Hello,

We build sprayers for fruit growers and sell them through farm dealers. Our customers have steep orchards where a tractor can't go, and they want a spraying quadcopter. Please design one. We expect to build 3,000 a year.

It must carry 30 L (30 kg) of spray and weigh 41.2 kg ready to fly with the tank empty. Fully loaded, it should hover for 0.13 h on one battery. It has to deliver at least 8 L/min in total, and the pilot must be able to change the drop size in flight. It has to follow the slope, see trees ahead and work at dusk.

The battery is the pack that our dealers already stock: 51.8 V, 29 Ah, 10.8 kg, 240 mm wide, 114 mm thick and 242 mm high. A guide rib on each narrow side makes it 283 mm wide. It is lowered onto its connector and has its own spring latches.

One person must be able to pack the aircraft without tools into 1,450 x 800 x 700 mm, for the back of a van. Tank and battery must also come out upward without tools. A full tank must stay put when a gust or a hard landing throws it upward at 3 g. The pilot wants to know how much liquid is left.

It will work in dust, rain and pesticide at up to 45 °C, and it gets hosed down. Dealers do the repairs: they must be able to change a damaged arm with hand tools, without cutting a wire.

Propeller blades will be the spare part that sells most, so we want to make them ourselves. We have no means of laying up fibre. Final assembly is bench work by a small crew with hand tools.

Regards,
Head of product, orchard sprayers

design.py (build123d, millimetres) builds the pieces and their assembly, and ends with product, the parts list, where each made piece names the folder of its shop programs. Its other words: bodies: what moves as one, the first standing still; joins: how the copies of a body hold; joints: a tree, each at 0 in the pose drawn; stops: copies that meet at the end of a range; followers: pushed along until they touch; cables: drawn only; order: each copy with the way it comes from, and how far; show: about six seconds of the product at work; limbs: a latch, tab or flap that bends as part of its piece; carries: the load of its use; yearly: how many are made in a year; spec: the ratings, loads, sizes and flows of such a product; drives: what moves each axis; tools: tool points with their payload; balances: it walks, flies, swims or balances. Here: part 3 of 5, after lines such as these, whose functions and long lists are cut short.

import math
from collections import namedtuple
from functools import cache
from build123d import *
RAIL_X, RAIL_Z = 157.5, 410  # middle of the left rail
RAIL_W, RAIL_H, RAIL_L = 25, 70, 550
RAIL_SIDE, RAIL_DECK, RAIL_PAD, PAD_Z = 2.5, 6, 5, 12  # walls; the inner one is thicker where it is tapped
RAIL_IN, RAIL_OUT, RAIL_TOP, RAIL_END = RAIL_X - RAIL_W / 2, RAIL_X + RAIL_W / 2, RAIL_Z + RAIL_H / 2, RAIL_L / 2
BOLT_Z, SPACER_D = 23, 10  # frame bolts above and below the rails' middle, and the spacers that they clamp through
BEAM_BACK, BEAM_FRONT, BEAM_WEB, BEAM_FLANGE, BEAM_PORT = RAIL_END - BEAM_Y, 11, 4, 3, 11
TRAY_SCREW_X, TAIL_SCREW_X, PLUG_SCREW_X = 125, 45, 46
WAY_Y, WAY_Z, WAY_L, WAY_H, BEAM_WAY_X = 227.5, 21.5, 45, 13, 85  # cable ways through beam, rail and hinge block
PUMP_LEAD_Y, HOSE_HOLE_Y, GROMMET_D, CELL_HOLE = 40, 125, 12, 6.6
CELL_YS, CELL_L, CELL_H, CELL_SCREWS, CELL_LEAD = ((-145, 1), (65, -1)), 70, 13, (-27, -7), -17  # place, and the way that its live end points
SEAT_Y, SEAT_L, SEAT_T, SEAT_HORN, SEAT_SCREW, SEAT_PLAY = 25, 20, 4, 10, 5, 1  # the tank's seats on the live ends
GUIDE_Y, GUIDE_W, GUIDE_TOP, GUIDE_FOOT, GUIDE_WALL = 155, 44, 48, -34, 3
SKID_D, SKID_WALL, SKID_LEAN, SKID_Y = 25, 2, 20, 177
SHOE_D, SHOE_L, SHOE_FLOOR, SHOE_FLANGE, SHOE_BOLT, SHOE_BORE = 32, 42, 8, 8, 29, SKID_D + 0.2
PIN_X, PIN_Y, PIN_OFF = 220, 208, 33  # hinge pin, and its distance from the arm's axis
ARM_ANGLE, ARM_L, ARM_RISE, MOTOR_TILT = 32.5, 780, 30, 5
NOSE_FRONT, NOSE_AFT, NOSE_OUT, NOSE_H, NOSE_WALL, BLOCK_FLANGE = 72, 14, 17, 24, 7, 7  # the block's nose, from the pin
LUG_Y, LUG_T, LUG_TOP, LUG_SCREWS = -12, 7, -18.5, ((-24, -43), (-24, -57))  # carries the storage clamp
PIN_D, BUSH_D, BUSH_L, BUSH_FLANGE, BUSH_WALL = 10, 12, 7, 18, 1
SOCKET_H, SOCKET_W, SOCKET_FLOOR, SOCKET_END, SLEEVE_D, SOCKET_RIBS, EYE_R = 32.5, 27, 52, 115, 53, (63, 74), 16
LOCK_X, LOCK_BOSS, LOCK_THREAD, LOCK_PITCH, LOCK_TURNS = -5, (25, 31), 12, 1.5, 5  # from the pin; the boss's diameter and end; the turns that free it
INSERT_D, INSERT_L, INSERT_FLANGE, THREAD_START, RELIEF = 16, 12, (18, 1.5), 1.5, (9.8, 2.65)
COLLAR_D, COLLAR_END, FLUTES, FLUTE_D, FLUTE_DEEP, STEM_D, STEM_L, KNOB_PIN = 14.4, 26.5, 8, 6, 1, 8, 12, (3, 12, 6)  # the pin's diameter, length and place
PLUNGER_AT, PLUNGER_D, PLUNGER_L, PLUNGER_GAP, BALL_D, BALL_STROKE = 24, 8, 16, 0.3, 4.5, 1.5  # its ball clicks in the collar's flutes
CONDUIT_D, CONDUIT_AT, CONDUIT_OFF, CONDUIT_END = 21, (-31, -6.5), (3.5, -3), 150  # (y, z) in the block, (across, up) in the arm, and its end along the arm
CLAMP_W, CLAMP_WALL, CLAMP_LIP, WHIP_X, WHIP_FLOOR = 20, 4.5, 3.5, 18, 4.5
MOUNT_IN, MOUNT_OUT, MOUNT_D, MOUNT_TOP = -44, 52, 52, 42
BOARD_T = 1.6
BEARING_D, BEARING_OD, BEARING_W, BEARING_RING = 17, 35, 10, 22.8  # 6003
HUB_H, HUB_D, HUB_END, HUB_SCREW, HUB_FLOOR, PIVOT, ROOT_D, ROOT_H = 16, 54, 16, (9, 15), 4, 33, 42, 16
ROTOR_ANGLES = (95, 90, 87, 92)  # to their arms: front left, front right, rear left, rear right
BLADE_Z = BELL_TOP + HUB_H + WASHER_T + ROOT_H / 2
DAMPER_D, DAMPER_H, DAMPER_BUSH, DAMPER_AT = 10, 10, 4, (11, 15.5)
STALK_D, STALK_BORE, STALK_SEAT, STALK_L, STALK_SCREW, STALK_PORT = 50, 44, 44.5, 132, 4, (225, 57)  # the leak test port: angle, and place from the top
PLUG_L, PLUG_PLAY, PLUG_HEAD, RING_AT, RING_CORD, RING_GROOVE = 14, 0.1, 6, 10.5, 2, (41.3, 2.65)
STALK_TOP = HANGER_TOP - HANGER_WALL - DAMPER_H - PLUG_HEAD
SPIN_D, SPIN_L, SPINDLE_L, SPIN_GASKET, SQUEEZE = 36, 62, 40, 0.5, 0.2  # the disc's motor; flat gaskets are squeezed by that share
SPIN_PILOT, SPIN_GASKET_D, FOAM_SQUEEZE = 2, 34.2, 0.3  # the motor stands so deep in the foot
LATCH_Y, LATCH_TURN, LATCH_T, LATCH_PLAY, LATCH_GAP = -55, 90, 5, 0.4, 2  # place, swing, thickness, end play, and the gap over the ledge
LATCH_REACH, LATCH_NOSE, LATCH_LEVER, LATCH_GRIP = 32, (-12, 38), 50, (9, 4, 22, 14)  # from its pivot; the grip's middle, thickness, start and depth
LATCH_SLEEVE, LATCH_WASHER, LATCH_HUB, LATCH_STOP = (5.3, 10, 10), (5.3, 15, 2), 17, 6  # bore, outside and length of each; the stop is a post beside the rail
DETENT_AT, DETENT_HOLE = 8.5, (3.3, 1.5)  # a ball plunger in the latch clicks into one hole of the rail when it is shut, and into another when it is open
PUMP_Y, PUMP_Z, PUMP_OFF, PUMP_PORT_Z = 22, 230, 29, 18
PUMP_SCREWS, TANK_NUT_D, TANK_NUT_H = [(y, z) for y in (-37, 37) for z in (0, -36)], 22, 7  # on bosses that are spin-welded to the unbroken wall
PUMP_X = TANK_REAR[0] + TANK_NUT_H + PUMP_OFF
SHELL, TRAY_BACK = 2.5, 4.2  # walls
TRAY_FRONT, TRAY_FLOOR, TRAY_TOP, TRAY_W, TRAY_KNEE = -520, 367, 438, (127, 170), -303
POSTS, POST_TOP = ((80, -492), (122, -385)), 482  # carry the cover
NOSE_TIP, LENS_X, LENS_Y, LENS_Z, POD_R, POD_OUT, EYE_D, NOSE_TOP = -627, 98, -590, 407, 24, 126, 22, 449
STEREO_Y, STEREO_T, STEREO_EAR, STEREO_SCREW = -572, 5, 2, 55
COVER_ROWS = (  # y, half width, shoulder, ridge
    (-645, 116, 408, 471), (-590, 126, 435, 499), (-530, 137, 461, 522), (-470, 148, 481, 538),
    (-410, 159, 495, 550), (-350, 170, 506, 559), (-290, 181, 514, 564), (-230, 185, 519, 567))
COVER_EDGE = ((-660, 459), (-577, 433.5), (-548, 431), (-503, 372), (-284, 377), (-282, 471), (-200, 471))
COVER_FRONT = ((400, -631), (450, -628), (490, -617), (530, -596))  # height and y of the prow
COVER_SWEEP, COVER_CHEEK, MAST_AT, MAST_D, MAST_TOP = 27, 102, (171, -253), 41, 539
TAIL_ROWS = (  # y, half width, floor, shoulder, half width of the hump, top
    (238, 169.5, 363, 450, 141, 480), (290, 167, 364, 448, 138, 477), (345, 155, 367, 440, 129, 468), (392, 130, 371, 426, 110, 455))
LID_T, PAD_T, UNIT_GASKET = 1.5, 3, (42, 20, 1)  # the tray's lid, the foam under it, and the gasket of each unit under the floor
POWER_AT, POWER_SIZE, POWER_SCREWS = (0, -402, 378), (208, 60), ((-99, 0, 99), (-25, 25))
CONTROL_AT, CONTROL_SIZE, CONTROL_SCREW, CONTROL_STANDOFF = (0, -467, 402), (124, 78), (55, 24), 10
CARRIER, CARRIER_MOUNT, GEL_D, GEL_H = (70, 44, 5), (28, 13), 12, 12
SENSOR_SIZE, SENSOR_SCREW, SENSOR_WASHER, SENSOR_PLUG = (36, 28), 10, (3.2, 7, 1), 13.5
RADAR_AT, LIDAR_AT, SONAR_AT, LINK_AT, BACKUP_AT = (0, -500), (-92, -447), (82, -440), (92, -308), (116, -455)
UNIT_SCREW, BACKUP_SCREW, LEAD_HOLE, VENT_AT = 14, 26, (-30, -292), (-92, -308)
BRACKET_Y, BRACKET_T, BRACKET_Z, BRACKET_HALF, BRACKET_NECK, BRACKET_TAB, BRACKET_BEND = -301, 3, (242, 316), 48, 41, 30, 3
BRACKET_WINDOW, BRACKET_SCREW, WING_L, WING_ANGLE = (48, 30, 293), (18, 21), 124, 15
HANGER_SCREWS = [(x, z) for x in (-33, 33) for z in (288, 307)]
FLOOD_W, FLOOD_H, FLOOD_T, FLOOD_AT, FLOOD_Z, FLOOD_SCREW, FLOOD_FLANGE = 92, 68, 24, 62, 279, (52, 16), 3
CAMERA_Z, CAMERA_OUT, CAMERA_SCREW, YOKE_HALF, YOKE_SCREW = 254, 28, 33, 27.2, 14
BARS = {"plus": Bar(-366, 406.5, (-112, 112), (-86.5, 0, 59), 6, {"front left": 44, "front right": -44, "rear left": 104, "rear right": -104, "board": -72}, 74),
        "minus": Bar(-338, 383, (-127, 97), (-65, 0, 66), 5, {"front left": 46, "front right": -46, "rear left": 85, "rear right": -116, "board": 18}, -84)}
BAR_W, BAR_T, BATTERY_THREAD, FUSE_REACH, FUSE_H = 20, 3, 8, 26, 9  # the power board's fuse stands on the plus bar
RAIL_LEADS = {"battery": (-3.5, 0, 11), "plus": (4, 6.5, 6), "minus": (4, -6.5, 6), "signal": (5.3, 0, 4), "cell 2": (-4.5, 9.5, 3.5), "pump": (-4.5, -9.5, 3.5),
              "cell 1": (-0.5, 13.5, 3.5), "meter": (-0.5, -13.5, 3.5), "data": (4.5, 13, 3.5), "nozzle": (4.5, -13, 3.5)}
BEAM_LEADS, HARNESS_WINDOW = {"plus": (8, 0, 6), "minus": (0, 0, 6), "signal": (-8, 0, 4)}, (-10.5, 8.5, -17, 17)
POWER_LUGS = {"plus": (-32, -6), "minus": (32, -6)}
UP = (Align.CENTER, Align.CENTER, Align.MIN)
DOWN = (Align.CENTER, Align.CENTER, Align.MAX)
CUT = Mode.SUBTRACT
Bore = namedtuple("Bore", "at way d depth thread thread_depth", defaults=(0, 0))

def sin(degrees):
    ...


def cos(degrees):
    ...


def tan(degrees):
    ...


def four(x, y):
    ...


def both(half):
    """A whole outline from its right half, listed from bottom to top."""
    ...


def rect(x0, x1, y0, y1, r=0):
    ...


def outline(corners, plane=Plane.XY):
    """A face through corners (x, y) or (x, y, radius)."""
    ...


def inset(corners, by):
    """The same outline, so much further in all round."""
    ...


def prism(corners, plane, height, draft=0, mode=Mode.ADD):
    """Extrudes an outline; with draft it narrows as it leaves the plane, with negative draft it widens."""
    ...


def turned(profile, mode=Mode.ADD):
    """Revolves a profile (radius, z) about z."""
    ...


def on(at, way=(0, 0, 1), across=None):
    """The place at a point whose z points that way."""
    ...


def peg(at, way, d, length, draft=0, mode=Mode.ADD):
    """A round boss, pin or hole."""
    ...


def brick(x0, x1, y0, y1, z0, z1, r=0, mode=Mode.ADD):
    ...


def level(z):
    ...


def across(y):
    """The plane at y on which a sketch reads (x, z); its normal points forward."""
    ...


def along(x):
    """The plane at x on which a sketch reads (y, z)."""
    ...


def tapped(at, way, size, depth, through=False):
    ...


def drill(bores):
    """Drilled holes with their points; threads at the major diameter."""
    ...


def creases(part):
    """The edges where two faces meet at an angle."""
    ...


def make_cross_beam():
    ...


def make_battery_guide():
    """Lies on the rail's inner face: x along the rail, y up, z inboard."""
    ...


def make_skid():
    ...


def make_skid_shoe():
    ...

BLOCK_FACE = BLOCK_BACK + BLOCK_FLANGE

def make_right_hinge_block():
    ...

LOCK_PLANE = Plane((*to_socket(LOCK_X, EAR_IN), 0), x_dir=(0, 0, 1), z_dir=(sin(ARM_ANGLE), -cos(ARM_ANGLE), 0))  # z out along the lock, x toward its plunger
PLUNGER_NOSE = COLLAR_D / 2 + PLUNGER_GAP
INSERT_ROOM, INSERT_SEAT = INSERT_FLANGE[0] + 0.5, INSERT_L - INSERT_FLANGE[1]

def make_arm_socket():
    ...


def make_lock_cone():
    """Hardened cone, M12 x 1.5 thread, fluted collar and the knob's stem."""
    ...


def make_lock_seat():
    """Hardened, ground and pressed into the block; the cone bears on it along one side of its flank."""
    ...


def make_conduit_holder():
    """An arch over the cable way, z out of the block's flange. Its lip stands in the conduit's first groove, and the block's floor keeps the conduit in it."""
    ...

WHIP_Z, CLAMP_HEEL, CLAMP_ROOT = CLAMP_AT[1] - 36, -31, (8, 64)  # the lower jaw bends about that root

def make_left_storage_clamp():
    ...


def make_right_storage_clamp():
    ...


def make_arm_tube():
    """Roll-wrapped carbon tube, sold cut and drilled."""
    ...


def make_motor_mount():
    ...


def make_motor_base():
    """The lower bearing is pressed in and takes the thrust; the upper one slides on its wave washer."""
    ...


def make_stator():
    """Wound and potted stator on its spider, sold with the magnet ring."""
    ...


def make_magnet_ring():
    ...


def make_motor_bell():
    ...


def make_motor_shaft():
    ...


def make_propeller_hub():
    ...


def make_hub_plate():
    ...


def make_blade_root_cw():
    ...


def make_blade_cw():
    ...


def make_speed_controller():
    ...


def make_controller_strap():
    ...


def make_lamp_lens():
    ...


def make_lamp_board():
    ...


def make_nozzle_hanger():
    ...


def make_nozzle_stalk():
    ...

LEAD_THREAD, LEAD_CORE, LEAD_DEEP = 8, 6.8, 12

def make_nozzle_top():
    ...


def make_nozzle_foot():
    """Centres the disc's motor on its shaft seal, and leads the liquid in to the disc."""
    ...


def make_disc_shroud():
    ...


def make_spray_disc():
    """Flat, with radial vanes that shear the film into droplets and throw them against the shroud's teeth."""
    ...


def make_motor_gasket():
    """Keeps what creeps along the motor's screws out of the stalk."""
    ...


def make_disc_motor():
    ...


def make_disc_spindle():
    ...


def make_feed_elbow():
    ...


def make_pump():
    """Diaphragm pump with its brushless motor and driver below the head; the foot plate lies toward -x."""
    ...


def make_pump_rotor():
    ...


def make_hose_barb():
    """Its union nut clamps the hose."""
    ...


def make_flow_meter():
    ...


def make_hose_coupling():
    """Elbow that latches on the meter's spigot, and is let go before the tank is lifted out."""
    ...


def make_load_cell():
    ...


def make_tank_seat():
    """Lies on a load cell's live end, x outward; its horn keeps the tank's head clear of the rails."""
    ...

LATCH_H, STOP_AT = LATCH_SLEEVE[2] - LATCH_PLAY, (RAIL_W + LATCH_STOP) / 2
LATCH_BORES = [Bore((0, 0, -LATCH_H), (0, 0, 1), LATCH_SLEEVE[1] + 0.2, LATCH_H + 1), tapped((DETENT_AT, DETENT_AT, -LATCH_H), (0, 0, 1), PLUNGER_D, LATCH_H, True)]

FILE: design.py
@cache
def tank_latch_casting():
    """Shut, from its upper face: x outward, y along its lever. Its post meets the rail's outer face at both ends of the swing."""
    (lead, trail), (x, thick, start, deep), lobe, hub = LATCH_NOSE, LATCH_GRIP, STOP_AT + LATCH_STOP, LATCH_HUB / 2
    plan = [(-LATCH_REACH, lead, 6), (hub, lead, 9), (lobe, STOP_AT - 4, 8), (lobe, lobe, 6), (x + thick, lobe + 4, 5), (x + thick, LATCH_LEVER, 3.5),
            (x - thick, LATCH_LEVER, 3.5), (0, trail, 8), (-LATCH_REACH, trail, 6)]
    with BuildPart() as latch:
        prism(plan, Plane.XY, -LATCH_T, 2)
        split(bisect_by=Plane((0, lead + 2.5, -LATCH_T), z_dir=(0, sin(30), cos(30))))  # the nose's lead-in
        prism(rect(-hub, DETENT_AT / cos(45) + hub - 1, -hub, hub, hub - 0.5), Plane((0, 0, -LATCH_T), x_dir=(1, 1, 0), z_dir=(0, 0, 1)), LATCH_T - LATCH_H, 2)  # one boss for pivot and plunger
        prism(rect(x - thick / 2, x + thick / 2, start, LATCH_LEVER - 2, 1.8), level(-LATCH_T), LATCH_T - deep, 2)
        peg((STOP_AT, STOP_AT, 0), (0, 0, 1), LATCH_STOP, LATCH_STOP, 2)
        fillet([edge for face in latch.faces().filter_by(Plane.XY) for root in face.inner_wires() for edge in root.edges()], 0.8)
        for b in LATCH_BORES:
            peg(b.at, b.way, b.d - 0.4, LATCH_H, 2, CUT)
        peg(LATCH_BORES[0].at, LATCH_BORES[0].way, LATCH_BORES[0].d + 0.8, 1, 45, CUT)
    return latch.part


def make_tank_latch():
    with BuildPart() as latch:
        add(tank_latch_casting())
        drill(LATCH_BORES)
    return latch.part


# ======== Nose and covers
def grid(at, xs, ys):
    return [(at[0] + x, at[1] + y) for x in xs for y in ys]


def pair(at, half):
    return grid(at, (-half, half), (0,))


TRAY_IN = TRAY_FLOOR + SHELL
COVER_SCREWS = [(way * x, y) for x, y in POSTS for way in (1, -1)]
POWER_BOSSES = grid(POWER_AT, *POWER_SCREWS)
CONTROL_BOSSES = [(CONTROL_AT[0] + x, CONTROL_AT[1] + y) for x, y in four(*CONTROL_SCREW)]
BACKUP_BOSSES = grid(BACKUP_AT, (0,), (-BACKUP_SCREW, BACKUP_SCREW))
UNITS_AT, UNIT_Z = (RADAR_AT, LIDAR_AT, SONAR_AT, LINK_AT), TRAY_FLOOR - (1 - SQUEEZE) * UNIT_GASKET[2]
UNIT_SCREWS = [p for at in UNITS_AT for p in pair(at, UNIT_SCREW)]
BRACKET_SCREWS = pair((0, BRACKET_Y - BRACKET_SCREW[1]), BRACKET_SCREW[0])
LEAD_HOLES = pair((0, LEAD_HOLE[1]), LEAD_HOLE[0])
GEL_MOUNTS, CARRIER_AT = [(CONTROL_AT[0] + x, CONTROL_AT[1] + y) for x, y in four(*CARRIER_MOUNT)], (*CONTROL_AT[:2], TRAY_IN + GEL_H)
BACKUP_Z, WELL, STANDOFF_Z, SENSOR_AT = TRAY_IN + 12, 11, CONTROL_AT[2] - CONTROL_STANDOFF, (*CARRIER_AT[:2], CARRIER_AT[2] + CARRIER[2] + SENSOR_WASHER[2])
TRAY_POSTS = ((COVER_SCREWS, POST_TOP, WELL, 3, 4.6), (COVER_SCREWS, TRAY_TOP, WELL + 7, SHELL, 4.6),  # the lid's foam seals on this shoulder
              (CONTROL_BOSSES, STANDOFF_Z, 7, SHELL, 3.4))  # hollow, screwed from below: places, top, well, floor, hole
LID_Z, LID_SHELF, LID_BOSS, LID_WELL, LID_STOP, LID_EDGE = TRAY_TOP + (1 - FOAM_SQUEEZE) * PAD_T, TRAY_TOP - 3.7, 10.5, 6.5, 5, 6.5
TRAY_SLANT = (TRAY_W[1] - TRAY_W[0]) / (TRAY_KNEE - TRAY_FRONT)
LID_WALLS = {(way * x, y): (way * out_x, out_y) for way in (1, -1) for (out_x, out_y), spots in (  # each lid screw, and the way to its wall
    ((0, -1), grid((0, TRAY_FRONT + LID_EDGE), (35, 106), (0,))), ((0, 1), grid((0, -RAIL_END - LID_EDGE), (50, 137), (0,))),
    ((1, 0), [(round(TRAY_W[0] + (y - TRAY_FRONT) * TRAY_SLANT - LID_EDGE), y) for y in (-420, -340)])) for x, y in spots}
LID_SCREWS = list(LID_WALLS)
BAR_BOSSES = {pole: grid((0, bar.y), bar.screws, (0,)) for pole, bar in BARS.items()}
STEREO_HOLE = (0, LENS_Z + 13)


def tray_plan(by=0, z=TRAY_TOP):
    """The tub's outside at that height, or a line so far inside it; its ends stand upright, its sides have draft."""
    side, end = by + (TRAY_TOP - z) * tan(1), by + bool(by) * (TRAY_TOP - z) * tan(0.5)
    return both([(TRAY_W[0] - side, TRAY_FRONT + end, max(5 - by, 1)), (TRAY_W[1] - side, TRAY_KNEE, 60), (TRAY_W[1] - side, -RAIL_END - end - bool(by) * (TRAY_BACK - by), max(3 - by, 1))])


def tray_walls(by, z0, z1):
    return Solid.make_loft([outline(tray_plan(by, z), level(z)).outer_wire() for z in (z0, z1)], ruled=True)


def tray_face(z, wall):
    """The thickness of one of the tray's end walls at that height."""
    return wall + (TRAY_TOP - z) * tan(0.5) + 0.03


def tray_wall_holes():
    """Windows and screw holes in the back wall and in the front wall, as two lists of solids."""
    with BuildSketch(across(-RAIL_END + 1)) as back:
        with Locations(*((x, RAIL_Z + z) for x, z in four(TRAY_SCREW_X, BOLT_Z))):
            Circle(4.5 / 2)
        for way in (1, -1):
            with Locations((way * BEAM_WAY_X, RAIL_Z)):
                SlotOverall(WAY_L, WAY_H)
            add(outline([(way * (RAIL_X + x), RAIL_Z + z, r) for x, z, r in rect(*HARNESS_WINDOW, 3)]))
    with BuildSketch(across(TRAY_FRONT + 4)) as front:
        with Locations(*pair((0, LENS_Z), STEREO_SCREW)):
            Circle(4.5 / 2)
        with Locations(STEREO_HOLE):
            Circle(GROMMET_D / 2)
    return [Solid.extrude(f, (0, -TRAY_BACK - 2.5, 0)) for f in back.sketch.faces()], [Solid.extrude(f, (0, -5, 0)) for f in front.sketch.faces()]

def make_nose_tray():
    with BuildPart() as tray:
        add(tray_walls(0, TRAY_FLOOR, TRAY_TOP))
        with BuildPart(mode=CUT):
            add(tray_walls(SHELL, TRAY_IN, TRAY_TOP + 1))
            for spot, out in LID_WALLS.items():
                r = LID_BOSS / 2
                prism([(-r, -r, r - 0.1), (2 * r, -r), (2 * r, r), (-r, r, r - 0.1)], Plane((*spot, TRAY_TOP), x_dir=out, z_dir=(0, 0, 1)), TRAY_FLOOR - TRAY_TOP, -0.6, CUT)
        for spots, top, well, floor, hole in TRAY_POSTS:
            for x, y in spots:
                peg((x, y, top), (0, 0, -1), well + 4.4, top - TRAY_IN + 1, -1)
        for spots, top, well, floor, hole in TRAY_POSTS:
            for x, y in spots:
                peg((x, y, top - floor), (0, 0, -1), well, top - TRAY_FLOOR, -1, CUT)
                peg((x, y, top), (0, 0, -1), hole, floor, mode=CUT)
        for x, y in LID_SCREWS:  # cored from below; the lid is screwed down on their stops, and its foam seals round them
            peg((x, y, TRAY_TOP), (0, 0, 1), LID_STOP, LID_Z - TRAY_TOP)
            peg((x, y, LID_Z), (0, 0, -1), 2.4, LID_Z - LID_SHELF, mode=CUT)
            peg((x, y, LID_SHELF), (0, 0, -1), LID_WELL, LID_SHELF - TRAY_FLOOR, -0.55, CUT)
        for spots, top, d, hole in ((POWER_BOSSES, POWER_AT[2], 6.4, 2.4), (BACKUP_BOSSES, BACKUP_Z, 6.4, 2.4), *((BAR_BOSSES[pole], bar.z, 8.4, 3.4) for pole, bar in BARS.items())):
            for x, y in spots:
                peg((x, y, top), (0, 0, -1), d, top - TRAY_IN + 1, -0.55)
                peg((x, y, top), (0, 0, -1), hole, top - TRAY_IN, 0.55, CUT)
        for spots, d in ((UNIT_SCREWS + BRACKET_SCREWS, 4.5), (GEL_MOUNTS, 3.4), ((*UNITS_AT, *LEAD_HOLES, VENT_AT), GROMMET_D)):
            for x, y in spots:
                peg((x, y, TRAY_FLOOR), (0, 0, 1), d, SHELL, mode=CUT)
        for holes in tray_wall_holes():
            add(holes, mode=CUT)
    return tray.part


LID_HOLES = [(x, y, 3.4) for x, y in LID_SCREWS] + [(x, y, WELL + 7) for x, y in COVER_SCREWS]
PAD_HOLES = [(x, y, LID_STOP) for x, y in LID_SCREWS] + [(x, y, WELL + 6) for x, y in COVER_SCREWS]
UNIT_GASKET_PLAN = rect(-UNIT_GASKET[0] / 2, UNIT_GASKET[0] / 2, -UNIT_GASKET[1] / 2, UNIT_GASKET[1] / 2, 6)
UNIT_GASKET_HOLES = [(0, 0, GROMMET_D), (-UNIT_SCREW, 0, 4.5), (UNIT_SCREW, 0, 4.5)]
CARRIER_PLAN = rect(-CARRIER[0] / 2, CARRIER[0] / 2, -CARRIER[1] / 2, CARRIER[1] / 2, 5)
CARRIER_BORES = [Bore((x, y, CARRIER[2]), (0, 0, -1), 3.4, CARRIER[2] + 1) for x, y in four(*CARRIER_MOUNT)] + [
    tapped((0, y, CARRIER[2]), (0, 0, -1), 3, CARRIER[2], True) for y in (-SENSOR_SCREW, SENSOR_SCREW)]


def flat_piece(plan, thickness, holes):
    with BuildPart() as piece:
        prism(plan, Plane.XY, thickness)
        for x, y, d in holes:
            peg((x, y, 0), (0, 0, 1), d, thickness, mode=CUT)
    return piece.part


def make_tray_lid():
    """Shuts the tray under the front cover, which is only a hood."""
    return flat_piece(tray_plan(), LID_T, LID_HOLES)


def make_lid_gasket():
    """Self-adhesive foam over the lid's whole underside: it seals on the rim and round every post."""
    return flat_piece(tray_plan(), PAD_T, PAD_HOLES)


def make_unit_gasket():
    return flat_piece(UNIT_GASKET_PLAN, UNIT_GASKET[2], UNIT_GASKET_HOLES)


def bar_features(bar):
    """Its outline, the studs' holes and the screws' holes."""
    return rect(*bar.ends, -BAR_W / 2, BAR_W / 2, 3), [*((x, 0, bar.thread) for x in bar.studs.values()), (bar.battery, 0, BATTERY_THREAD)], [(x, 0, 4.5) for x in bar.screws]


def make_bus_bar(pole="plus"):
    """Each screw lies between the lugs next to it."""
    plan, studs, screws = bar_features(BARS[pole])
    return flat_piece(plan, BAR_T, studs + screws)


def make_return_bar():
    return make_bus_bar("minus")


def make_sensor_carrier():
    with BuildPart() as carrier:
        prism(CARRIER_PLAN, Plane.XY, CARRIER[2])
        drill(CARRIER_BORES)
    return carrier.part


SEAL_LIP, SEAL_GRIP, LEAD_GRIP, SEAL_SLIT = 2, 0.6, 0.15, 0.4  # the grips are by so much a side
BEAM_WINDOW = (-WAY_L / 2, WAY_L / 2, -WAY_H / 2, WAY_H / 2)


def lead_seal(window, corner, depth, leads, lip):
    """A rubber plug, slit from each hole to the nearest side: it is laid round the finished leads, and its window squeezes the slits shut; z points into the wall."""
    x0, x1, y0, y1 = window
    with BuildPart() as seal:
        prism(rect(x0 - SEAL_LIP, x1 + lip, y0 - SEAL_LIP, y1 + SEAL_LIP, corner), Plane.XY, -SEAL_LIP)
        prism(inset(rect(*window, corner), -SEAL_GRIP), Plane.XY, depth, 0.6)
        for x, y, d in leads.values():
            peg((x, y, -SEAL_LIP), (0, 0, 1), d - 2 * LEAD_GRIP, depth + SEAL_LIP, mode=CUT)
            _, out = min((x - x0, (-1, 0)), (x1 - x, (1, 0)), (y1 - y, (0, 1)), (y - y0, (0, -1)))
            prism(rect(0, 20, -SEAL_SLIT / 2, SEAL_SLIT / 2), Plane((x, y, -SEAL_LIP), x_dir=out, z_dir=(0, 0, 1)), depth + SEAL_LIP, mode=CUT)
    return seal.part


def make_harness_seal():
    return lead_seal(HARNESS_WINDOW, 3, TRAY_BACK, RAIL_LEADS, SEAL_GRIP)


def make_beam_grommet():
    return lead_seal(BEAM_WINDOW, WAY_H / 2 - 0.1, TRAY_BACK + BEAM_WEB, BEAM_LEADS, SEAL_LIP)


@cache
def stereo_body(wall=0):
    """A gabled prow between two camera pods, open to the back."""
    section = both([(60, TRAY_FLOOR, 8), (LENS_X - 14, LENS_Z - POD_R, 20), (POD_OUT, LENS_Z - POD_R, 18), (POD_OUT, LENS_Z + POD_R - 2, 17), (0, NOSE_TOP, 30)])
    prow = both([(0, NOSE_TIP, 10), (LENS_X - 26, LENS_Y, 3), (140, LENS_Y), (140, TRAY_FRONT + 20)])
    with BuildPart() as body:
        prism(inset(section, wall), across(TRAY_FRONT + bool(wall)), 115, 0.6)
        prism(inset(prow, wall), level(TRAY_FLOOR - 5), 100, mode=Mode.INTERSECT)
    return body.part


STEREO_BORES = [tapped((x, STEREO_Y, LENS_Z), (0, -1, 0), 4, 10) for x in (-STEREO_SCREW, STEREO_SCREW)]


@cache
def stereo_housing_moulding():
    with BuildPart() as housing:
        add(stereo_body())
        with BuildPart(mode=CUT):
            add(stereo_body(SHELL))
            for x in (-STEREO_SCREW, STEREO_SCREW):  # bosses
                peg((x, STEREO_Y, LENS_Z), (0, -1, 0), 8.5, 33, -0.5, CUT)
        for way in (1, -1):
            peg((way * LENS_X, LENS_Y, LENS_Z), (0, -1, 0), EYE_D + 8, 2, 20)
            peg((way * LENS_X, LENS_Y + SHELL, LENS_Z), (0, -1, 0), EYE_D + 0.4, 6, -1, CUT)
            peg((way * STEREO_SCREW, STEREO_Y, LENS_Z), (0, -1, 0), 3.2, 26, 0.55, CUT)
    return housing.part


def make_stereo_housing():
    with BuildPart() as housing:
        add(stereo_housing_moulding())
        drill(STEREO_BORES)
    return housing.part


def cover_section(y, half, shoulder, ridge):
    return both([(half, 355), (half - 4, shoulder, 34), (half / 2, (shoulder + ridge) / 2 + 5, 200), (0, ridge, 30)])


def cover_prow(y):
    cheek = y + COVER_CHEEK * tan(COVER_SWEEP)
    return both([(0, y, 24), (COVER_CHEEK, cheek, 45), (210, cheek + (210 - COVER_CHEEK) * tan(56)), (210, -200)])


@cache
def cover_body(wall=0):
    """The cover's outside, or a surface so far inside it, before its lower edge is trimmed."""
    with BuildPart() as body:
        loft([outline(inset(cover_section(*row), wall * 1.06), across(row[0])) for row in COVER_ROWS])
        loft([outline(inset(cover_prow(y), 1.06 * wall), level(z)) for z, y in ((350, COVER_FRONT[0][1] - 1.5), *COVER_FRONT, (600, -530))], mode=Mode.INTERSECT)
        fillet([e for e in creases(body.part) if (e @ 0.5).Y < -500 and (e @ 0.5).Z > 380], 20 - wall)
        for way in (1, -1):
            r, top = MAST_D / 2 - wall, MAST_TOP - wall
            mast = outline([(0, top), (r - 0.7, top, 4 - wall), (r + 1, COVER_EDGE[-1][1] - 6), (0, COVER_EDGE[-1][1] - 6)], Plane.XZ)
            add(Pos(way * MAST_AT[0], MAST_AT[1]) * Solid.revolve(mast, 360, Axis.Z))
    return body.part


def under_cover():
    """All that lies below the cover's edge."""
    return Solid.extrude(outline([(-760, COVER_EDGE[0][1]), *COVER_EDGE, (-100, COVER_EDGE[-1][1]), (-100, 250), (-760, 250)], along(-300)), (600, 0, 0))


def make_front_cover():
    with BuildPart() as cover:
        add(cover_body())
        with BuildPart(mode=CUT):
            add(cover_body(SHELL))
            for x, y in COVER_SCREWS:  # bosses
                add(Pos(x, y, POST_TOP) * Solid.revolve(outline([(1.75, 0), (4, 0), (4.6, 60), (1.2, 60)], Plane.XZ), 360, Axis.Z), mode=CUT)
        add(under_cover(), mode=CUT)
        for way in (1, -1):
            peg((way * MAST_AT[0], MAST_AT[1], MAST_TOP), (0, 0, -1), 10.4, SHELL + 1, mode=CUT)
    return cover.part


TAIL_BROW = RAIL_TOP + 9  # above this the cover reaches forward over the beam
TAIL_SCREWS = [(x, RAIL_Z + z) for x, z in four(TAIL_SCREW_X, BOLT_Z)]


@cache
def tail_body(wall=0):
    sections = []
    for k, (y, half, floor, shoulder, hump, top) in enumerate(TAIL_ROWS):
        section = both([(half, floor, 14), (half, shoulder, 8), (hump + 2, shoulder + 1, 3), (hump, top - 4, 11), (0, top, 200)])
        sections.append(outline(inset(section, wall * 1.15), across(y - (wall if k == len(TAIL_ROWS) - 1 else 0) - (bool(wall) and k == 0))))
    with BuildPart() as body:
        loft(sections)
    return body.part


def tail_notch():
    """The room for the rails and the rear beam."""
    return Solid.extrude(outline([(200, 250), (RAIL_END, 250), (RAIL_END, TAIL_BROW), (200, TAIL_BROW + 2)], along(-300)), (600, 0, 0))


def make_tail_cover():
    with BuildPart() as cover:
        add(tail_body())
        add(tail_body(SHELL), mode=CUT)
        add(tail_notch(), mode=CUT)
        for x, z in TAIL_SCREWS:  # screw wells
            depth = TAIL_ROWS[-1][0] - RAIL_END
            peg((x, RAIL_END, z), (0, 1, 0), WELL + 4.4, depth - 1, -0.6)
            peg((x, RAIL_END + 3, z), (0, 1, 0), WELL, depth, -0.6, CUT)
            peg((x, RAIL_END, z), (0, 1, 0), 4.5, 3, mode=CUT)
    return cover.part


# The left wing of the lamp bracket, at the end of its bend: x outward along it, y up, z forward from its front face
WING = Plane((BRACKET_HALF + (BRACKET_BEND + BRACKET_T) * sin(WING_ANGLE), BRACKET_Y + (BRACKET_BEND + BRACKET_T) * (1 - cos(WING_ANGLE)), 0),
             x_dir=(cos(WING_ANGLE), sin(WING_ANGLE), 0), z_dir=(sin(WING_ANGLE), -cos(WING_ANGLE), 0))
FLOOD_WINDOW = (70, 44)


def make_lamp_bracket():
    """A bar whose two wings are bent back."""
    (z0, z1), t, r, (wide, high, z) = BRACKET_Z, BRACKET_T, BRACKET_BEND, BRACKET_WINDOW
    back = BRACKET_Y + t
    with BuildPart() as bracket:
        prism(rect(0, BRACKET_HALF, z0, z1), across(back), t)
        revolve(outline(rect(BRACKET_Y, back, z0, z1), along(BRACKET_HALF)), Axis((BRACKET_HALF, back + r, 0), (0, 0, 1)), WING_ANGLE)
        prism([(0, z0), (WING_L, z0, 6), (WING_L, z1, 6), (0, z1)], WING, -t)
        with BuildSketch(WING):
            with Locations((FLOOD_AT, FLOOD_Z)):
                RectangleRounded(*FLOOD_WINDOW, 6)
                with Locations(*four(*FLOOD_SCREW)):
                    Circle(4.5 / 2)
        extrude(amount=-t, mode=CUT)
        mirror(about=Plane.YZ)
        for x, height in (*HANGER_SCREWS, *pair((0, CAMERA_Z), CAMERA_SCREW)):
            peg((x, BRACKET_Y, height), (0, 1, 0), 4.5, t, mode=CUT)
        prism(rect(-wide / 2, wide / 2, z - high / 2, z + high / 2, 3), across(back), t, mode=CUT)
    return bracket.part


def lamp_hanger_plate(top):
    """Two legs that straddle the bar's window, as (x, z)."""
    foot, (wide, high, z) = HANGER_SCREWS[0][1] - 8, BRACKET_WINDOW
    return both([(wide / 2, z + high / 2, 3), (wide / 2, foot, 3), (BRACKET_NECK, foot, 6), (BRACKET_NECK, top)])


def make_lamp_hanger():
    t, r = BRACKET_T, BRACKET_BEND
    knee, front, tab = TRAY_FLOOR - t - r, BRACKET_Y - t, BRACKET_Y - BRACKET_TAB
    with BuildPart() as hanger:
        prism(lamp_hanger_plate(knee), across(BRACKET_Y), t)
        prism([(front, knee), (BRACKET_Y, knee), (BRACKET_Y, TRAY_FLOOR, r + t), (tab, TRAY_FLOOR), (tab, TRAY_FLOOR - t), (front, TRAY_FLOOR - t, r)], along(-BRACKET_NECK), 2 * BRACKET_NECK)
        for x, z in HANGER_SCREWS:
            peg((x, front, z), (0, 1, 0), 4.5, t, mode=CUT)
        for x, y in BRACKET_SCREWS:
            peg((x, y, TRAY_FLOOR), (0, 0, -1), 4.5, t, mode=CUT)
    return hanger.part


def make_power_board():
    with BuildPart() as board:
        Box(*POWER_SIZE, BOARD_T, align=UP)
        with Locations(*grid((0, 0), *POWER_SCREWS)):
            Cylinder(3.2 / 2, BOARD_T, align=UP, mode=CUT)
        with Locations(*POWER_LUGS.values()):  # for the tips of the terminals' screws
            Cylinder(5.3 / 2, BOARD_T, align=UP, mode=CUT)
    return board.part


def make_control_board():
    with BuildPart() as board:
        Box(*CONTROL_SIZE, BOARD_T, align=UP)
        with Locations(*four(*CONTROL_SCREW)):
            Cylinder(3.2 / 2, BOARD_T, align=UP, mode=CUT)
    return board.part


def make_sensor_board():
    with BuildPart() as board:
        Box(*SENSOR_SIZE, BOARD_T, align=UP)
        with Locations((0, -SENSOR_SCREW), (0, SENSOR_SCREW)):
            Cylinder(3.2 / 2, BOARD_T, align=UP, mode=CUT)
    return board.part


# ======== Bought sensors, lamps and antennas
def unit_threads():
    with Locations(*pair((0, 0), UNIT_SCREW)):
        Cylinder(2, 9, align=DOWN, mode=CUT)


def make_radar():
    with BuildPart() as radar:
        prism([(10, 0), (-18, 0), (-19, -0.6), (-76, -0.6), (-46, -46, 3), (-22, -46, 3), (-22, -11, 3), (10, -11, 2)], along(-41), 82)
        prism([(-40, -45), (-40, -74, 3), (-14, -74, 3), (-14, -20, 3), (-23, -12)], along(-17), 34)
        unit_threads()
    return radar.part


def make_lidar():
    with BuildPart() as lidar:
        turned([(0, 0), (25, 0), (25, -12), (22, -13), (20, -28, 5), (0, -28)])
        unit_threads()
    return lidar.part


def make_sonar():
    with BuildPart() as sonar:
        brick(-21, 21, -12, 12, -14, 0, 5)
        with Locations((-10, 0, -14), (10, 0, -14)):
            Cylinder(8, 5, align=DOWN)
        unit_threads()
    return sonar.part


LINK_SIZE = (84, 48, 32)


def make_link_module():
    x, y, z = LINK_SIZE
    with BuildPart() as module:
        brick(-x / 2, x / 2, -y / 2, y / 2, 8 - z, 0, 4)
        with Locations((0, 0, 8 - z)), GridLocations(8, 0, 10, 1):
            Box(2.5, y - 6, 8, align=DOWN)
        unit_threads()
    return module.part


def make_backup_battery():
    with BuildPart() as pack:
        brick(-6, 6, -BACKUP_SCREW - 5, BACKUP_SCREW + 5, 0, 2, 4)
        brick(-11, 11, -20, 20, 0, 36, 3)
        with Locations((0, -BACKUP_SCREW), (0, BACKUP_SCREW)):
            Cylinder(3.2 / 2, 2, align=UP, mode=CUT)
    return pack.part


def make_stereo_camera():  # bar
    """Two cameras on one aluminium bar; z points forward from the bar's front face."""
    with BuildPart() as camera:
        with BuildSketch():
            SlotCenterToCenter(2 * LENS_X, 28)
        extrude(amount=-STEREO_T)
        brick(-40, 40, -14, 14, -STEREO_T - 16, -STEREO_T, 3)
        for way in (1, -1):
            peg((way * LENS_X, 0, 0), (0, 0, 1), EYE_D, STEREO_Y - LENS_Y + 2)
            peg((way * LENS_X, 0, STEREO_Y - LENS_Y + 2), (0, 0, -1), EYE_D - 6, 2, 45, CUT)
            peg((way * STEREO_SCREW, 0, 0), (0, 0, -1), 4.5, STEREO_T, mode=CUT)
            peg((way * STEREO_SCREW, 0, -STEREO_EAR), (0, 0, -1), 12, STEREO_T, mode=CUT)
    return camera.part


def make_stereo_window():
    with BuildPart() as window:
        turned([(0, 0), (EYE_D / 2 - 5, 0), (EYE_D / 2 - 4, 1), (0, 2)])
    return window.part


def make_floodlight():
    """z forward from its back, where the flange lies."""
    (x, y), w, h = FLOOD_SCREW, FLOOD_W / 2, FLOOD_H / 2
    with BuildPart() as lamp:
        brick(-x - 6, x + 6, -h + 6, h - 6, 0, FLOOD_FLANGE, 5)
        brick(-w + 2, w - 2, -h + 5, h - 5, 0, FLOOD_T - 10, 3)
        with Locations((0, 0, 4)), GridLocations(7, 0, 12, 1):
            Box(2.5, FLOOD_H - 2, FLOOD_T - 13, align=UP)
        brick(-w, w, -h, h, FLOOD_T - 10, FLOOD_T, 4)
        with BuildSketch(level(FLOOD_T)):
            SlotOverall(78, 44)
        extrude(amount=-3, mode=CUT)
        with Locations(*four(x, y)):
            Cylinder(4.5 / 2, FLOOD_FLANGE, align=UP, mode=CUT)
    return lamp.part


def make_floodlight_lens():
    with BuildPart() as lens:
        with BuildSketch(level(FLOOD_T - 3)):
            SlotOverall(78, 44)
        extrude(amount=2.5)
        with Locations((0, 0, FLOOD_T - 0.5)), GridLocations(19, 17, 3, 2):
            Cone(7.5, 4, 2, align=UP)
    return lens.part


def make_camera_yoke():
    """Sealed tilt servo and yoke; z forward from the bracket."""
    with BuildPart() as yoke:
        brick(-CAMERA_SCREW - 6, CAMERA_SCREW + 6, -11, 11, 0, 3, 4)
        for way in (1, -1):
            prism([(-11, 3), (11, 3), (11, CAMERA_OUT + 11, 10), (-11, CAMERA_OUT + 11, 10)], along(way * YOKE_HALF), -way * 10)
            peg((way * YOKE_HALF, 0, YOKE_SCREW), (-way, 0, 0), 3, 7, mode=CUT)
        peg((-23, 0, CAMERA_OUT), (1, 0, 0), 6.06, 46, mode=CUT)
        with Locations((-CAMERA_SCREW, 0), (CAMERA_SCREW, 0)):
            Cylinder(4.5 / 2, 3, align=UP, mode=CUT)
    return yoke.part


def make_camera_head():
    with BuildPart() as head:
        brick(-17, 17, -16, 16, CAMERA_OUT - 14, CAMERA_OUT + 16)
        fillet(head.edges(), 6)
        peg((-22.8, 0, CAMERA_OUT), (1, 0, 0), 6, 45.6)
        peg((0, 0, CAMERA_OUT + 16), (0, 0, 1), 19, 6)
        peg((0, 0, CAMERA_OUT + 22), (0, 0, -1), 15, 2, 45, CUT)
    return head.part


def make_rtk_antenna():
    with BuildPart() as antenna:
        turned([(0, 50), (11.5, 50, 2), (12, 8), (14, 7), (14, 0), (5, 0), (5, -11), (0, -11)])
    return antenna.part


WHIP_L, WHIP_STUD = 121, 8


def make_link_antenna():
    with BuildPart() as antenna:
        turned([(0, -WHIP_STUD), (2.5, -WHIP_STUD), (2.5, 0), (6, 0), (5.5, 20), (4, 24), (3.5, WHIP_L, 2), (0, WHIP_L)])
    return antenna.part


# ======== Standard parts
def hexagon(flats, z0, z1, mode=Mode.ADD):
    return prism([(flats / 2 / cos(30) * cos(60 * k), flats / 2 / cos(30) * sin(60 * k)) for k in range(6)], level(z0), z1 - z0, mode=mode)


@cache
def make_cap_screw(d, length):
    """ISO 4762."""
    head, key = {3: (5.5, 2.5), 4: (7, 3), 5: (8.5, 4), 6: (10, 5)}[d]
    with BuildPart() as screw:
        turned([(0, -length), (0.4 * d, -length), (d / 2, 0.1 * d - length), (d / 2, 0), (head / 2, 0), (head / 2, 0.9 * d), (head / 2 - 0.1 * d, d), (0, d)])
        hexagon(key, 0.45 * d, d, CUT)
    return screw.part


@cache
def make_button_screw(d, length):
    """ISO 7380."""
    head, key = {3: (5.7, 2), 4: (7.6, 2.5), 5: (9.5, 3), 6: (10.5, 4), 8: (14, 5)}[d]
    with BuildPart() as screw:
        turned([(0, -length), (0.4 * d, -length), (d / 2, 0.1 * d - length), (d / 2, 0), (head / 2, 0), (head / 2, 0.1 * d), (0.41 * head, 0.36 * d), (0.28 * head, 0.55 * d), (0, 0.55 * d)])
        hexagon(key, 0.2 * d, d, CUT)
    return screw.part


@cache
def make_tapping_screw(d, length):
    """Pan head, cross recess."""
    head, high = 1.9 * d, 0.83 * d
    with BuildPart() as screw:
        turned([(0, -length), (0.1 * d, -length), (d / 2, 0.8 * d - length), (d / 2, 0), (head / 2, 0), (head / 2, 0.6 * high), (0.36 * head, high), (0, high)])
        for size in ((d, 0.22 * d), (0.22 * d, d)):
            with Locations((0, 0, high)):
                Box(*size, 0.45 * d, align=DOWN, mode=CUT)
    return screw.part


LOCK_NUTS = {4: (7, 3.2, 5), 5: (8, 4.7, 6.2), 6: (10, 5.2, 7), 8: (13, 6.8, 9.2)}


@cache
def make_lock_nut(d):
    """ISO 10511."""
    flats, body, high = LOCK_NUTS[d]
    with BuildPart() as nut:
        hexagon(flats, 0, body)
        peg((0, 0, body), (0, 0, 1), 0.94 * flats, high - body, 15)
        Cylinder(d / 2, high, align=UP, mode=CUT)
    return nut.part


@cache
def make_thin_nut(d):
    """ISO 4035."""
    with BuildPart() as nut:
        hexagon(1.6 * d, 0, d / 2)
        Cylinder(d / 2, d / 2, align=UP, mode=CUT)
    return nut.part


@cache
def make_ring(bore, outside, high):
    """Washers, spacers and bearing rings."""
    with BuildPart() as ring:
        turned(rect(bore / 2, outside / 2, 0, high))
    return ring.part


def make_outer_ring():
    with BuildPart() as ring:  # its seals stand back from the faces
        inner, seal, r = BEARING_RING / 2 + 0.05, 14.6, BEARING_OD / 2
        turned([(inner, 0.3), (seal, 0.3), (seal, 0), (r, 0), (r, BEARING_W), (seal, BEARING_W), (seal, BEARING_W - 0.3), (inner, BEARING_W - 0.3)])
    return ring.part


def make_hinge_pin():
    """Shoulder screw ISO 7379, from the shoulder's end."""
    length = 2 * SOCKET_H
    with BuildPart() as pin:
        turned([(0, -13), (3.3, -13), (4, -12.3), (4, 0), (PIN_D / 2 - 0.01, 0), (PIN_D / 2 - 0.01, length), (8, length), (8, length + 6.4), (7.4, length + 7), (0, length + 7)])
        hexagon(5, length + 2.8, length + 7, CUT)
    return pin.part


def make_hinge_bush():
    with BuildPart() as bush:
        turned([(PIN_D / 2 + 0.01, BUSH_WALL), (BUSH_FLANGE / 2, BUSH_WALL), (BUSH_FLANGE / 2, 0), (BUSH_D / 2, 0), (BUSH_D / 2, BUSH_WALL - BUSH_L), (PIN_D / 2 + 0.01, BUSH_WALL - BUSH_L)])
    return bush.part


def make_lock_bush():
    """Flanged thread insert, from its tip."""
    with BuildPart() as bush:
        turned([(LOCK_THREAD / 2, 0), (INSERT_D / 2, 0), (INSERT_D / 2, INSERT_SEAT), (INSERT_FLANGE[0] / 2, INSERT_SEAT), (INSERT_FLANGE[0] / 2, INSERT_L), (LOCK_THREAD / 2, INSERT_L)])
        with Locations((0, 0, INSERT_L)):
            Box(INSERT_FLANGE[0], 2, 1, align=DOWN, mode=CUT)
    return bush.part


def make_lock_knob():
    """Star knob 40, DIN 6336, with a plain bore and a cross hole."""
    with BuildPart() as knob:
        with BuildSketch(level(13)) as star:
            Circle(20)
            with PolarLocations(22.4, 7):
                Circle(6, mode=CUT)
            fillet(star.vertices(), 2.4)
        extrude(amount=13)
        turned([(0, 26), (12, 25, 30), (21, 20), (21, 0), (0, 0)], Mode.INTERSECT)
        Cylinder(7, 13, align=UP)
        Cylinder(STEM_D / 2 + 0.01, STEM_L + 3, align=UP, mode=CUT)
        peg((-7, 0, KNOB_PIN[2]), (1, 0, 0), KNOB_PIN[0], 14, mode=CUT)
    return knob.part


def make_knob_pin():
    """Slotted spring pin, ISO 8752, as it sits in its hole."""
    d, length, _ = KNOB_PIN
    with BuildPart() as pin:
        turned(rect(0.3 * d, d / 2 + 0.02, -length / 2, length / 2))
        brick(-0.06 * d, 0.06 * d, -d, 0, -length / 2, length / 2, mode=CUT)
    return pin.part


def make_lock_plunger():
    """From its nose; the spring is not drawn."""
    with BuildPart() as plunger:
        r, room = PLUNGER_D / 2, BALL_D / 2 + 0.05
        turned([(room, 0), (r - 0.6, 0), (r, -0.6), (r, 0.6 - PLUNGER_L), (r - 0.6, -PLUNGER_L), (0, -PLUNGER_L), (0, -10), (room, -10)])
        brick(-r, r, -0.6, 0.6, -PLUNGER_L, 1.5 - PLUNGER_L, mode=CUT)
    return plunger.part


BALL_OUT = PLUNGER_GAP + FLUTE_DEEP


def make_plunger_ball():
    with BuildPart() as ball:
        with Locations((0, 0, BALL_OUT - BALL_D / 2)):
            Sphere(BALL_D / 2)
    return ball.part


@cache
def make_set_screw(d, length):
    """ISO 4026."""
    with BuildPart() as screw:
        turned([(0, -length), (0.4 * d, -length), (d / 2, 0.1 * d - length), (d / 2, 0), (0, 0)])
        hexagon(d / 2, -d / 2, 0, CUT)
    return screw.part


@cache
def make_bobbin(d, high):
    """A gel mount or a standoff, with an M3 thread at each end."""
    with BuildPart() as bobbin:
        turned([(0, DAMPER_BUSH), (1.5, DAMPER_BUSH), (1.5, 0), (d / 2, 0), (d / 2, high), (1.5, high), (1.5, high - DAMPER_BUSH), (0, high - DAMPER_BUSH)])
    return bobbin.part


def make_damper():
    """Rubber bobbin, M3 stud below and M3 bush above."""
    with BuildPart() as damper:
        turned([(0, -5), (1.5, -5), (1.5, 0), (DAMPER_D / 2, 0), (DAMPER_D / 2, DAMPER_H), (1.5, DAMPER_H), (1.5, DAMPER_H - DAMPER_BUSH), (0, DAMPER_H - DAMPER_BUSH)])
    return damper.part


STANDOFF_L = TRAY_FRONT - STEREO_Y - STEREO_EAR


def make_standoff():
    with BuildPart() as standoff:
        hexagon(7, 0, STANDOFF_L)
        Cylinder(2, 10, align=DOWN)
        peg((0, 0, STANDOFF_L), (0, 0, -1), 4, 10, mode=CUT)
    return standoff.part


def make_tank_nut():
    """Spin-weld boss with a blind M5 insert, from the tank's wall."""
    r = TANK_NUT_D / 2
    with BuildPart() as nut:
        turned([(0, 0), (r, 0), (r, 2), (r - 4, TANK_NUT_H), (2.5, TANK_NUT_H), (2.5, 1), (0, 1)])
    return nut.part


@cache
def make_wave_washer(bore, outside, thick, gap):
    """Three waves, drawn a tenth into each of the faces that it presses apart."""
    wave = (gap + 0.2 - thick) / 2
    rims = [Edge.make_spline([(d / 2 * cos(a), d / 2 * sin(a), wave - 0.1 + wave * cos(3 * a)) for a in range(0, 360, 10)], periodic=True) for d in (bore, outside)]
    with BuildPart() as washer:
        extrude(Face.make_surface_from_curves(*rims), amount=thick, dir=(0, 0, 1))
    return washer.part


STUD_TOP = 16
LUGS = {5: (10, 2, 6.8, 20.5), 6: (11, 2, 6.8, 20.5), 8: (16, 2.4, 10.6, 31)}  # for each thread: palm's width and thickness, barrel, reach


@cache
def make_press_stud(d):
    """Knurled press-in stud, from under its head."""
    r = d / 2
    with BuildPart() as stud:
        turned([(0, -1.5), (r + 1.5, -1.5), (r + 1.5, 0), (r + 0.03, 0), (r + 0.03, BAR_T), (r, BAR_T), (r, STUD_TOP - 0.6), (r - 0.6, STUD_TOP), (0, STUD_TOP)])
    return stud.part


@cache
def make_cable_lug(d):
    """Tubular ring terminal; its lead leaves along x."""
    wide, thick, barrel, reach = LUGS[d]
    with BuildPart() as lug:
        prism([(-wide / 2, -wide / 2, wide / 2 - 0.1), (0.6 * reach, -wide / 2, 2), (0.6 * reach, wide / 2, 2), (-wide / 2, wide / 2, wide / 2 - 0.1)], Plane.XY, thick)
        peg((reach, 0, barrel / 2 + 0.1), (-1, 0, 0), barrel, 0.55 * reach)
        peg((reach, 0, barrel / 2 + 0.1), (-1, 0, 0), 0.74 * barrel, 0.44 * reach, mode=CUT)
        Cylinder(d / 2 + 0.2, thick, align=UP, mode=CUT)
    return lug.part


@cache
def make_nut_cap(d):
    """It grips the nut's flats, and covers the stud's tip."""
    flats, room = LOCK_NUTS[d][0], STUD_TOP - BAR_T - LUGS[d][1] + 0.5
    r = flats / 2 / cos(30) + 1.4
    with BuildPart() as cap:
        turned([(0, 0), (r, 0), (r, room + 1.5, 2), (0, room + 1.5)])
        hexagon(flats - 0.3, 0, room, CUT)
    return cap.part


def make_feed_fuse():
    """From the bar's stud, x forward: a copper tab, and on it the fuse round an insulated stud."""
    with BuildPart() as fuse:
        brick(-7.5, FUSE_REACH, -7.5, 7.5, 0, LUGS[6][1], 5)
        brick(FUSE_REACH - 10.5, FUSE_REACH + 10.5, -10, 10, -5, FUSE_H, 2)
        peg((FUSE_REACH, 0, FUSE_H), (0, 0, 1), 6, STUD_TOP - BAR_T)
        Cylinder(6.4 / 2, LUGS[6][1], align=UP, mode=CUT)
    return fuse.part


@cache
def make_hole_plug(bore):
    """Barbed plug for a 12 mm hole in the tray, from under its flange: it seals on one lead, or holds a membrane."""
    r, wall = GROMMET_D / 2 + SEAL_GRIP, SHELL + 0.15
    with BuildPart() as plug:
        turned([(bore / 2, 2), (r + 1.2, 2, 1), (r + 1.2, 0), (r, 0), (r, -wall), (r + 0.4, -wall), (r - 1.8, -wall - 2.5), (bore / 2, -wall - 2.5)])
    return plug.part


def make_o_ring():
    with BuildPart() as ring:
        Torus(RING_GROOVE[0] / 2 + RING_CORD / 2 - 0.2, RING_CORD / 2)
    return ring.part


@cache
def make_grommet(length, width, wall):
    """Barbed push-in sleeve for a slot or a round hole, from under its flange."""
    r, straight = width / 2 + 0.15, length - width
    section = outline([(r - 1.6, 2), (r + 1.2, 2, 1), (r + 1.2, 0), (r, 0), (r, -wall), (r + 0.4, -wall), (r - 0.7, -wall - 1.5), (r - 1.6, -wall - 1.5)], Plane.YZ)
    with BuildPart() as grommet:
        if straight:
            revolve(Pos(-straight / 2, 0) * section, Axis((-straight / 2, 0, 0), (0, 0, 1)), 180)
            for turn in (0, 180):
                extrude(Rot(0, 0, turn) * section, straight / 2, dir=(-1, 0, 0))
            mirror(about=Plane.YZ)
        else:
            revolve(section, Axis.Z)
    return grommet.part


def make_nozzle_plug():
    with BuildPart() as plug:
        Cylinder(LEAD_THREAD / 2, LEAD_DEEP - 2, align=DOWN)
        brick(-6, 10, -5.5, 5.5, 0, 8, 2)
    return plug.part


# ======== Where each piece stands
SIDES = (1, -1)  # left, right
SIDE_NAMES = {1: "left", -1: "right"}
Arm = namedtuple("Arm", "n name side end hand pin block root pod motor rotor")

def arm_places(n, side, end):
    """hand is 1 where the rotor turns clockwise; each motor leans toward its arm's hinge pin, for yaw."""
    hand, pin = -side * end, Pos(side * PIN_X, end * PIN_Y, RAIL_Z - end * ARM_RISE)
    root = pin * Rot(0, 0, math.degrees(math.atan2(end * sin(ARM_ANGLE), side * cos(ARM_ANGLE)))) * Pos(0, -hand * PIN_OFF)
    pod = root * Pos(ARM_L, 0) * Rot(-hand * MOTOR_TILT, 0, 0)
    motor = pod * Pos(0, 0, MOUNT_TOP)
    return Arm(n, f"{'front' if end < 0 else 'rear'} {SIDE_NAMES[side]}", side, end, hand, pin, pin * Rot(90 + 90 * end, 0, 0), root, pod, motor, motor * Rot(0, 0, ROTOR_ANGLES[n - 1]))


ARMS = [arm_places(n + 1, side, end) for n, (end, side) in enumerate((end, side) for end in (-1, 1) for side in SIDES)]
FRONT_ARMS, REAR_ARMS = ARMS[:2], ARMS[2:]
OVER = Rot(180, 0, 0)
TURN = {1: Location(), -1: Rot(0, 0, 180)}
X, Y, Z = Vector(1, 0, 0), Vector(0, 1, 0), Vector(0, 0, 1)


def blade_places(arm):
    return [arm.rotor * Rot(0, 0, turn) * Pos(PIVOT, 0, BLADE_Z) for turn in (0, 180)]


def lens_place(arm):
    return arm.pod * Pos(MOUNT_OUT, 0) * Rot(0, 90, 0)


def top_place(arm):
    return arm.pod * Pos(0, 0, STALK_TOP)


def foot_place(arm):
    return arm.pod * Pos(0, 0, STALK_TOP - STALK_L)


RAIL_FOOT = RAIL_Z - RAIL_H / 2
SHOES = [TURN[s] * Pos(RAIL_X, y, RAIL_FOOT) * Rot(0, -SKID_LEAN, 0) for s in SIDES for y in (-SKID_Y, SKID_Y)]
SHOE_R = (SHOE_D + 1) / 2 - (SHOE_BOLT + 3) * tan(0.7)
SKIDS = [TURN[s] * on((RAIL_X, 0, RAIL_FOOT), (cos(SKID_LEAN), 0, sin(SKID_LEAN)), Y) for s in SIDES]
GUIDES = [on((s * RAIL_IN, GUIDE_Y, RAIL_Z), -s * X, -s * Y) for s in SIDES]
CELLS = [Pos(s * RAIL_X, y, RAIL_TOP) * TURN[end] for s in SIDES for y, end in CELL_YS]
PUMPS = [Pos(s * PUMP_X, PUMP_Y, PUMP_Z) * TURN[s] for s in SIDES]
FLOODS = [on((s * p.X, p.Y, p.Z), (s * WING.z_dir.X, WING.z_dir.Y, 0), (WING.x_dir.X, s * WING.x_dir.Y, 0))
          for s in SIDES for p in [WING.from_local_coords((FLOOD_AT, FLOOD_Z))]]
CAMERA = on((0, BRACKET_Y, CAMERA_Z), -Y, X)
STEREO = on((0, STEREO_Y, LENS_Z), -Y, X)
MASTS = [Pos(s * MAST_AT[0], MAST_AT[1], MAST_TOP) for s in SIDES]
WHIPS = [Pos(a.side * (PIN_X + WHIP_X), LUG_Y + CLAMP_W / 2 - PIN_Y, RAIL_Z + ARM_RISE + WHIP_Z + 0.1) * OVER for a in FRONT_ARMS]
TRAY_PLUGS = [*(Pos(x, y, TRAY_IN) for x, y in LEAD_HOLES), on((STEREO_HOLE[0], TRAY_FRONT + tray_face(STEREO_HOLE[1], SHELL), STEREO_HOLE[1]), Y)]
SEATS = [Pos(s * RAIL_X, y + end * SEAT_Y, RAIL_TOP + CELL_H) * TURN[s] for s in SIDES for y, end in CELL_YS]
LATCHES = [Pos(s * RAIL_X, LATCH_Y, RAIL_FOOT - LATCH_PLAY) * TURN[s] for s in SIDES]
BALL_SINK = (BALL_D - math.sqrt(BALL_D ** 2 - DETENT_HOLE[0] ** 2)) / 2  # into its hole in the rail
DETENTS = [place * Pos(DETENT_AT, DETENT_AT, LATCH_PLAY + BALL_SINK - BALL_OUT) for place in LATCHES]
SOCKETS = [a.root * Rot(90 - 90 * a.hand, 0, 0) for a in ARMS]
LOCKS = [place * LOCK_PLANE.location for place in SOCKETS]
PLUNGERS = [place * on((PLUNGER_NOSE, 0, PLUNGER_AT), -X) for place in LOCKS]
HOLDERS = [a.block * on((a.side * BLOCK_FACE, *CONDUIT_AT), a.side * X, a.side * Y) for a in ARMS]
BAR_PLACES = {pole: Pos(0, bar.y, bar.z) for pole, bar in BARS.items()}
FUSE = BAR_PLACES["plus"] * Pos(BARS["plus"].studs["board"], 0, BAR_T) * Rot(0, 0, -90)
Lead = namedtuple("Lead", "place thread bend")


def stud_lead(stud, toward, thread):
    """A lug on a stud, turned toward the place where its lead first bends."""
    x, y, z = stud.position
    return Lead(Pos(x, y, z) * Rot(0, 0, math.degrees(math.atan2(toward[1] - y, toward[0] - x))), thread, toward)


def seal_hole(name, side, y, beam=False):
    """A point on the line of a lead's hole in the harness seal or in the beam's grommet."""
    x, z, _ = (BEAM_LEADS if beam else RAIL_LEADS)[name]
    return side * ((BEAM_WAY_X if beam else RAIL_X) + x), y, RAIL_Z + z


BEND_Y, POLES = -302, dict(zip(SIDES, BARS))  # the battery's plus runs in the left rail, its minus in the right
ARM_LEADS = {(a.name, pole): stud_lead(BAR_PLACES[pole] * Pos(bar.studs[a.name], 0, BAR_T), seal_hole(pole, a.side, BEND_Y, a.end < 0), bar.thread) for a in ARMS for pole, bar in BARS.items()}
BOARD_STUDS = {"plus": FUSE * Pos(FUSE_REACH, 0, FUSE_H), "minus": BAR_PLACES["minus"] * Pos(BARS["minus"].studs["board"], 0, BAR_T)}
BOARD_LEADS = {pole: stud_lead(stud, (POWER_LUGS[pole][0], POWER_AT[1] + POWER_LUGS[pole][1], stud.position.Z + LUGS[6][2] / 2), BARS[pole].thread) for pole, stud in BOARD_STUDS.items()}
BATTERY_LEADS = {pole: stud_lead(BAR_PLACES[pole] * Pos(BARS[pole].battery, 0, BAR_T), seal_hole("battery", s, BEND_Y), BATTERY_THREAD) for s, pole in POLES.items()}
LUG_PLACES = {d: [lead.place for lead in (*ARM_LEADS.values(), *BOARD_LEADS.values(), *BATTERY_LEADS.values()) if lead.thread == d] for d in LUGS}
NUT_PLACES = {d: [place * Pos(0, 0, LUGS[d][1]) * Rot(0, 0, 30) for place in places + [FUSE] * (d == 6)] for d, places in LUG_PLACES.items()}
WAY_WALL, OUTLET_WALL = RAIL_SIDE + BLOCK_FLANGE, 7.5  # what the grommets pass through


if __name__ == "__main__":
    hinge_bush, hinge_pin, lock_knob, tube, socket = make_hinge_bush(), make_hinge_pin(), make_lock_knob(), make_arm_tube(), make_arm_socket()
    left_clamp, right_clamp, right_block, beam, guide = make_left_storage_clamp(), make_right_storage_clamp(), make_right_hinge_block(), make_cross_beam(), make_battery_guide()
    shoe, skid, cell, mount, esc, strap = make_skid_shoe(), make_skid(), make_load_cell(), make_motor_mount(), make_speed_controller(), make_controller_strap()
    lens, lamp_board, base, stator, magnets, bell = make_lamp_lens(), make_lamp_board(), make_motor_base(), make_stator(), make_magnet_ring(), make_motor_bell()
    shaft, outer_ring, hub, plate, blade_cw = make_motor_shaft(), make_outer_ring(), make_propeller_hub(), make_hub_plate(), make_blade_cw()
    root_cw = make_blade_root_cw()
    hanger, damper, stalk, top, foot, shroud = make_nozzle_hanger(), make_damper(), make_nozzle_stalk(), make_nozzle_top(), make_nozzle_foot(), make_disc_shroud()
    disc, disc_motor, spindle, elbow, o_ring, nozzle_plug = make_spray_disc(), make_disc_motor(), make_disc_spindle(), make_feed_elbow(), make_o_ring(), make_nozzle_plug()
    pump, pump_rotor, barb, meter, coupling, tank_nut = make_pump(), make_pump_rotor(), make_hose_barb(), make_flow_meter(), make_hose_coupling(), make_tank_nut()
    flood, flood_lens, window, standoff = make_floodlight(), make_floodlight_lens(), make_stereo_window(), make_standoff()
    rtk, whip, motor_gasket = make_rtk_antenna(), make_link_antenna(), make_motor_gasket()
    way_grommet, beam_grommet, harness_seal, unit_gasket = make_grommet(WAY_L, WAY_H, WAY_WALL), make_beam_grommet(), make_harness_seal(), make_unit_gasket()
    lock_cone, lock_seat, holder, tank_seat, tank_latch = make_lock_cone(), make_lock_seat(), make_conduit_holder(), make_tank_seat(), make_tank_latch()
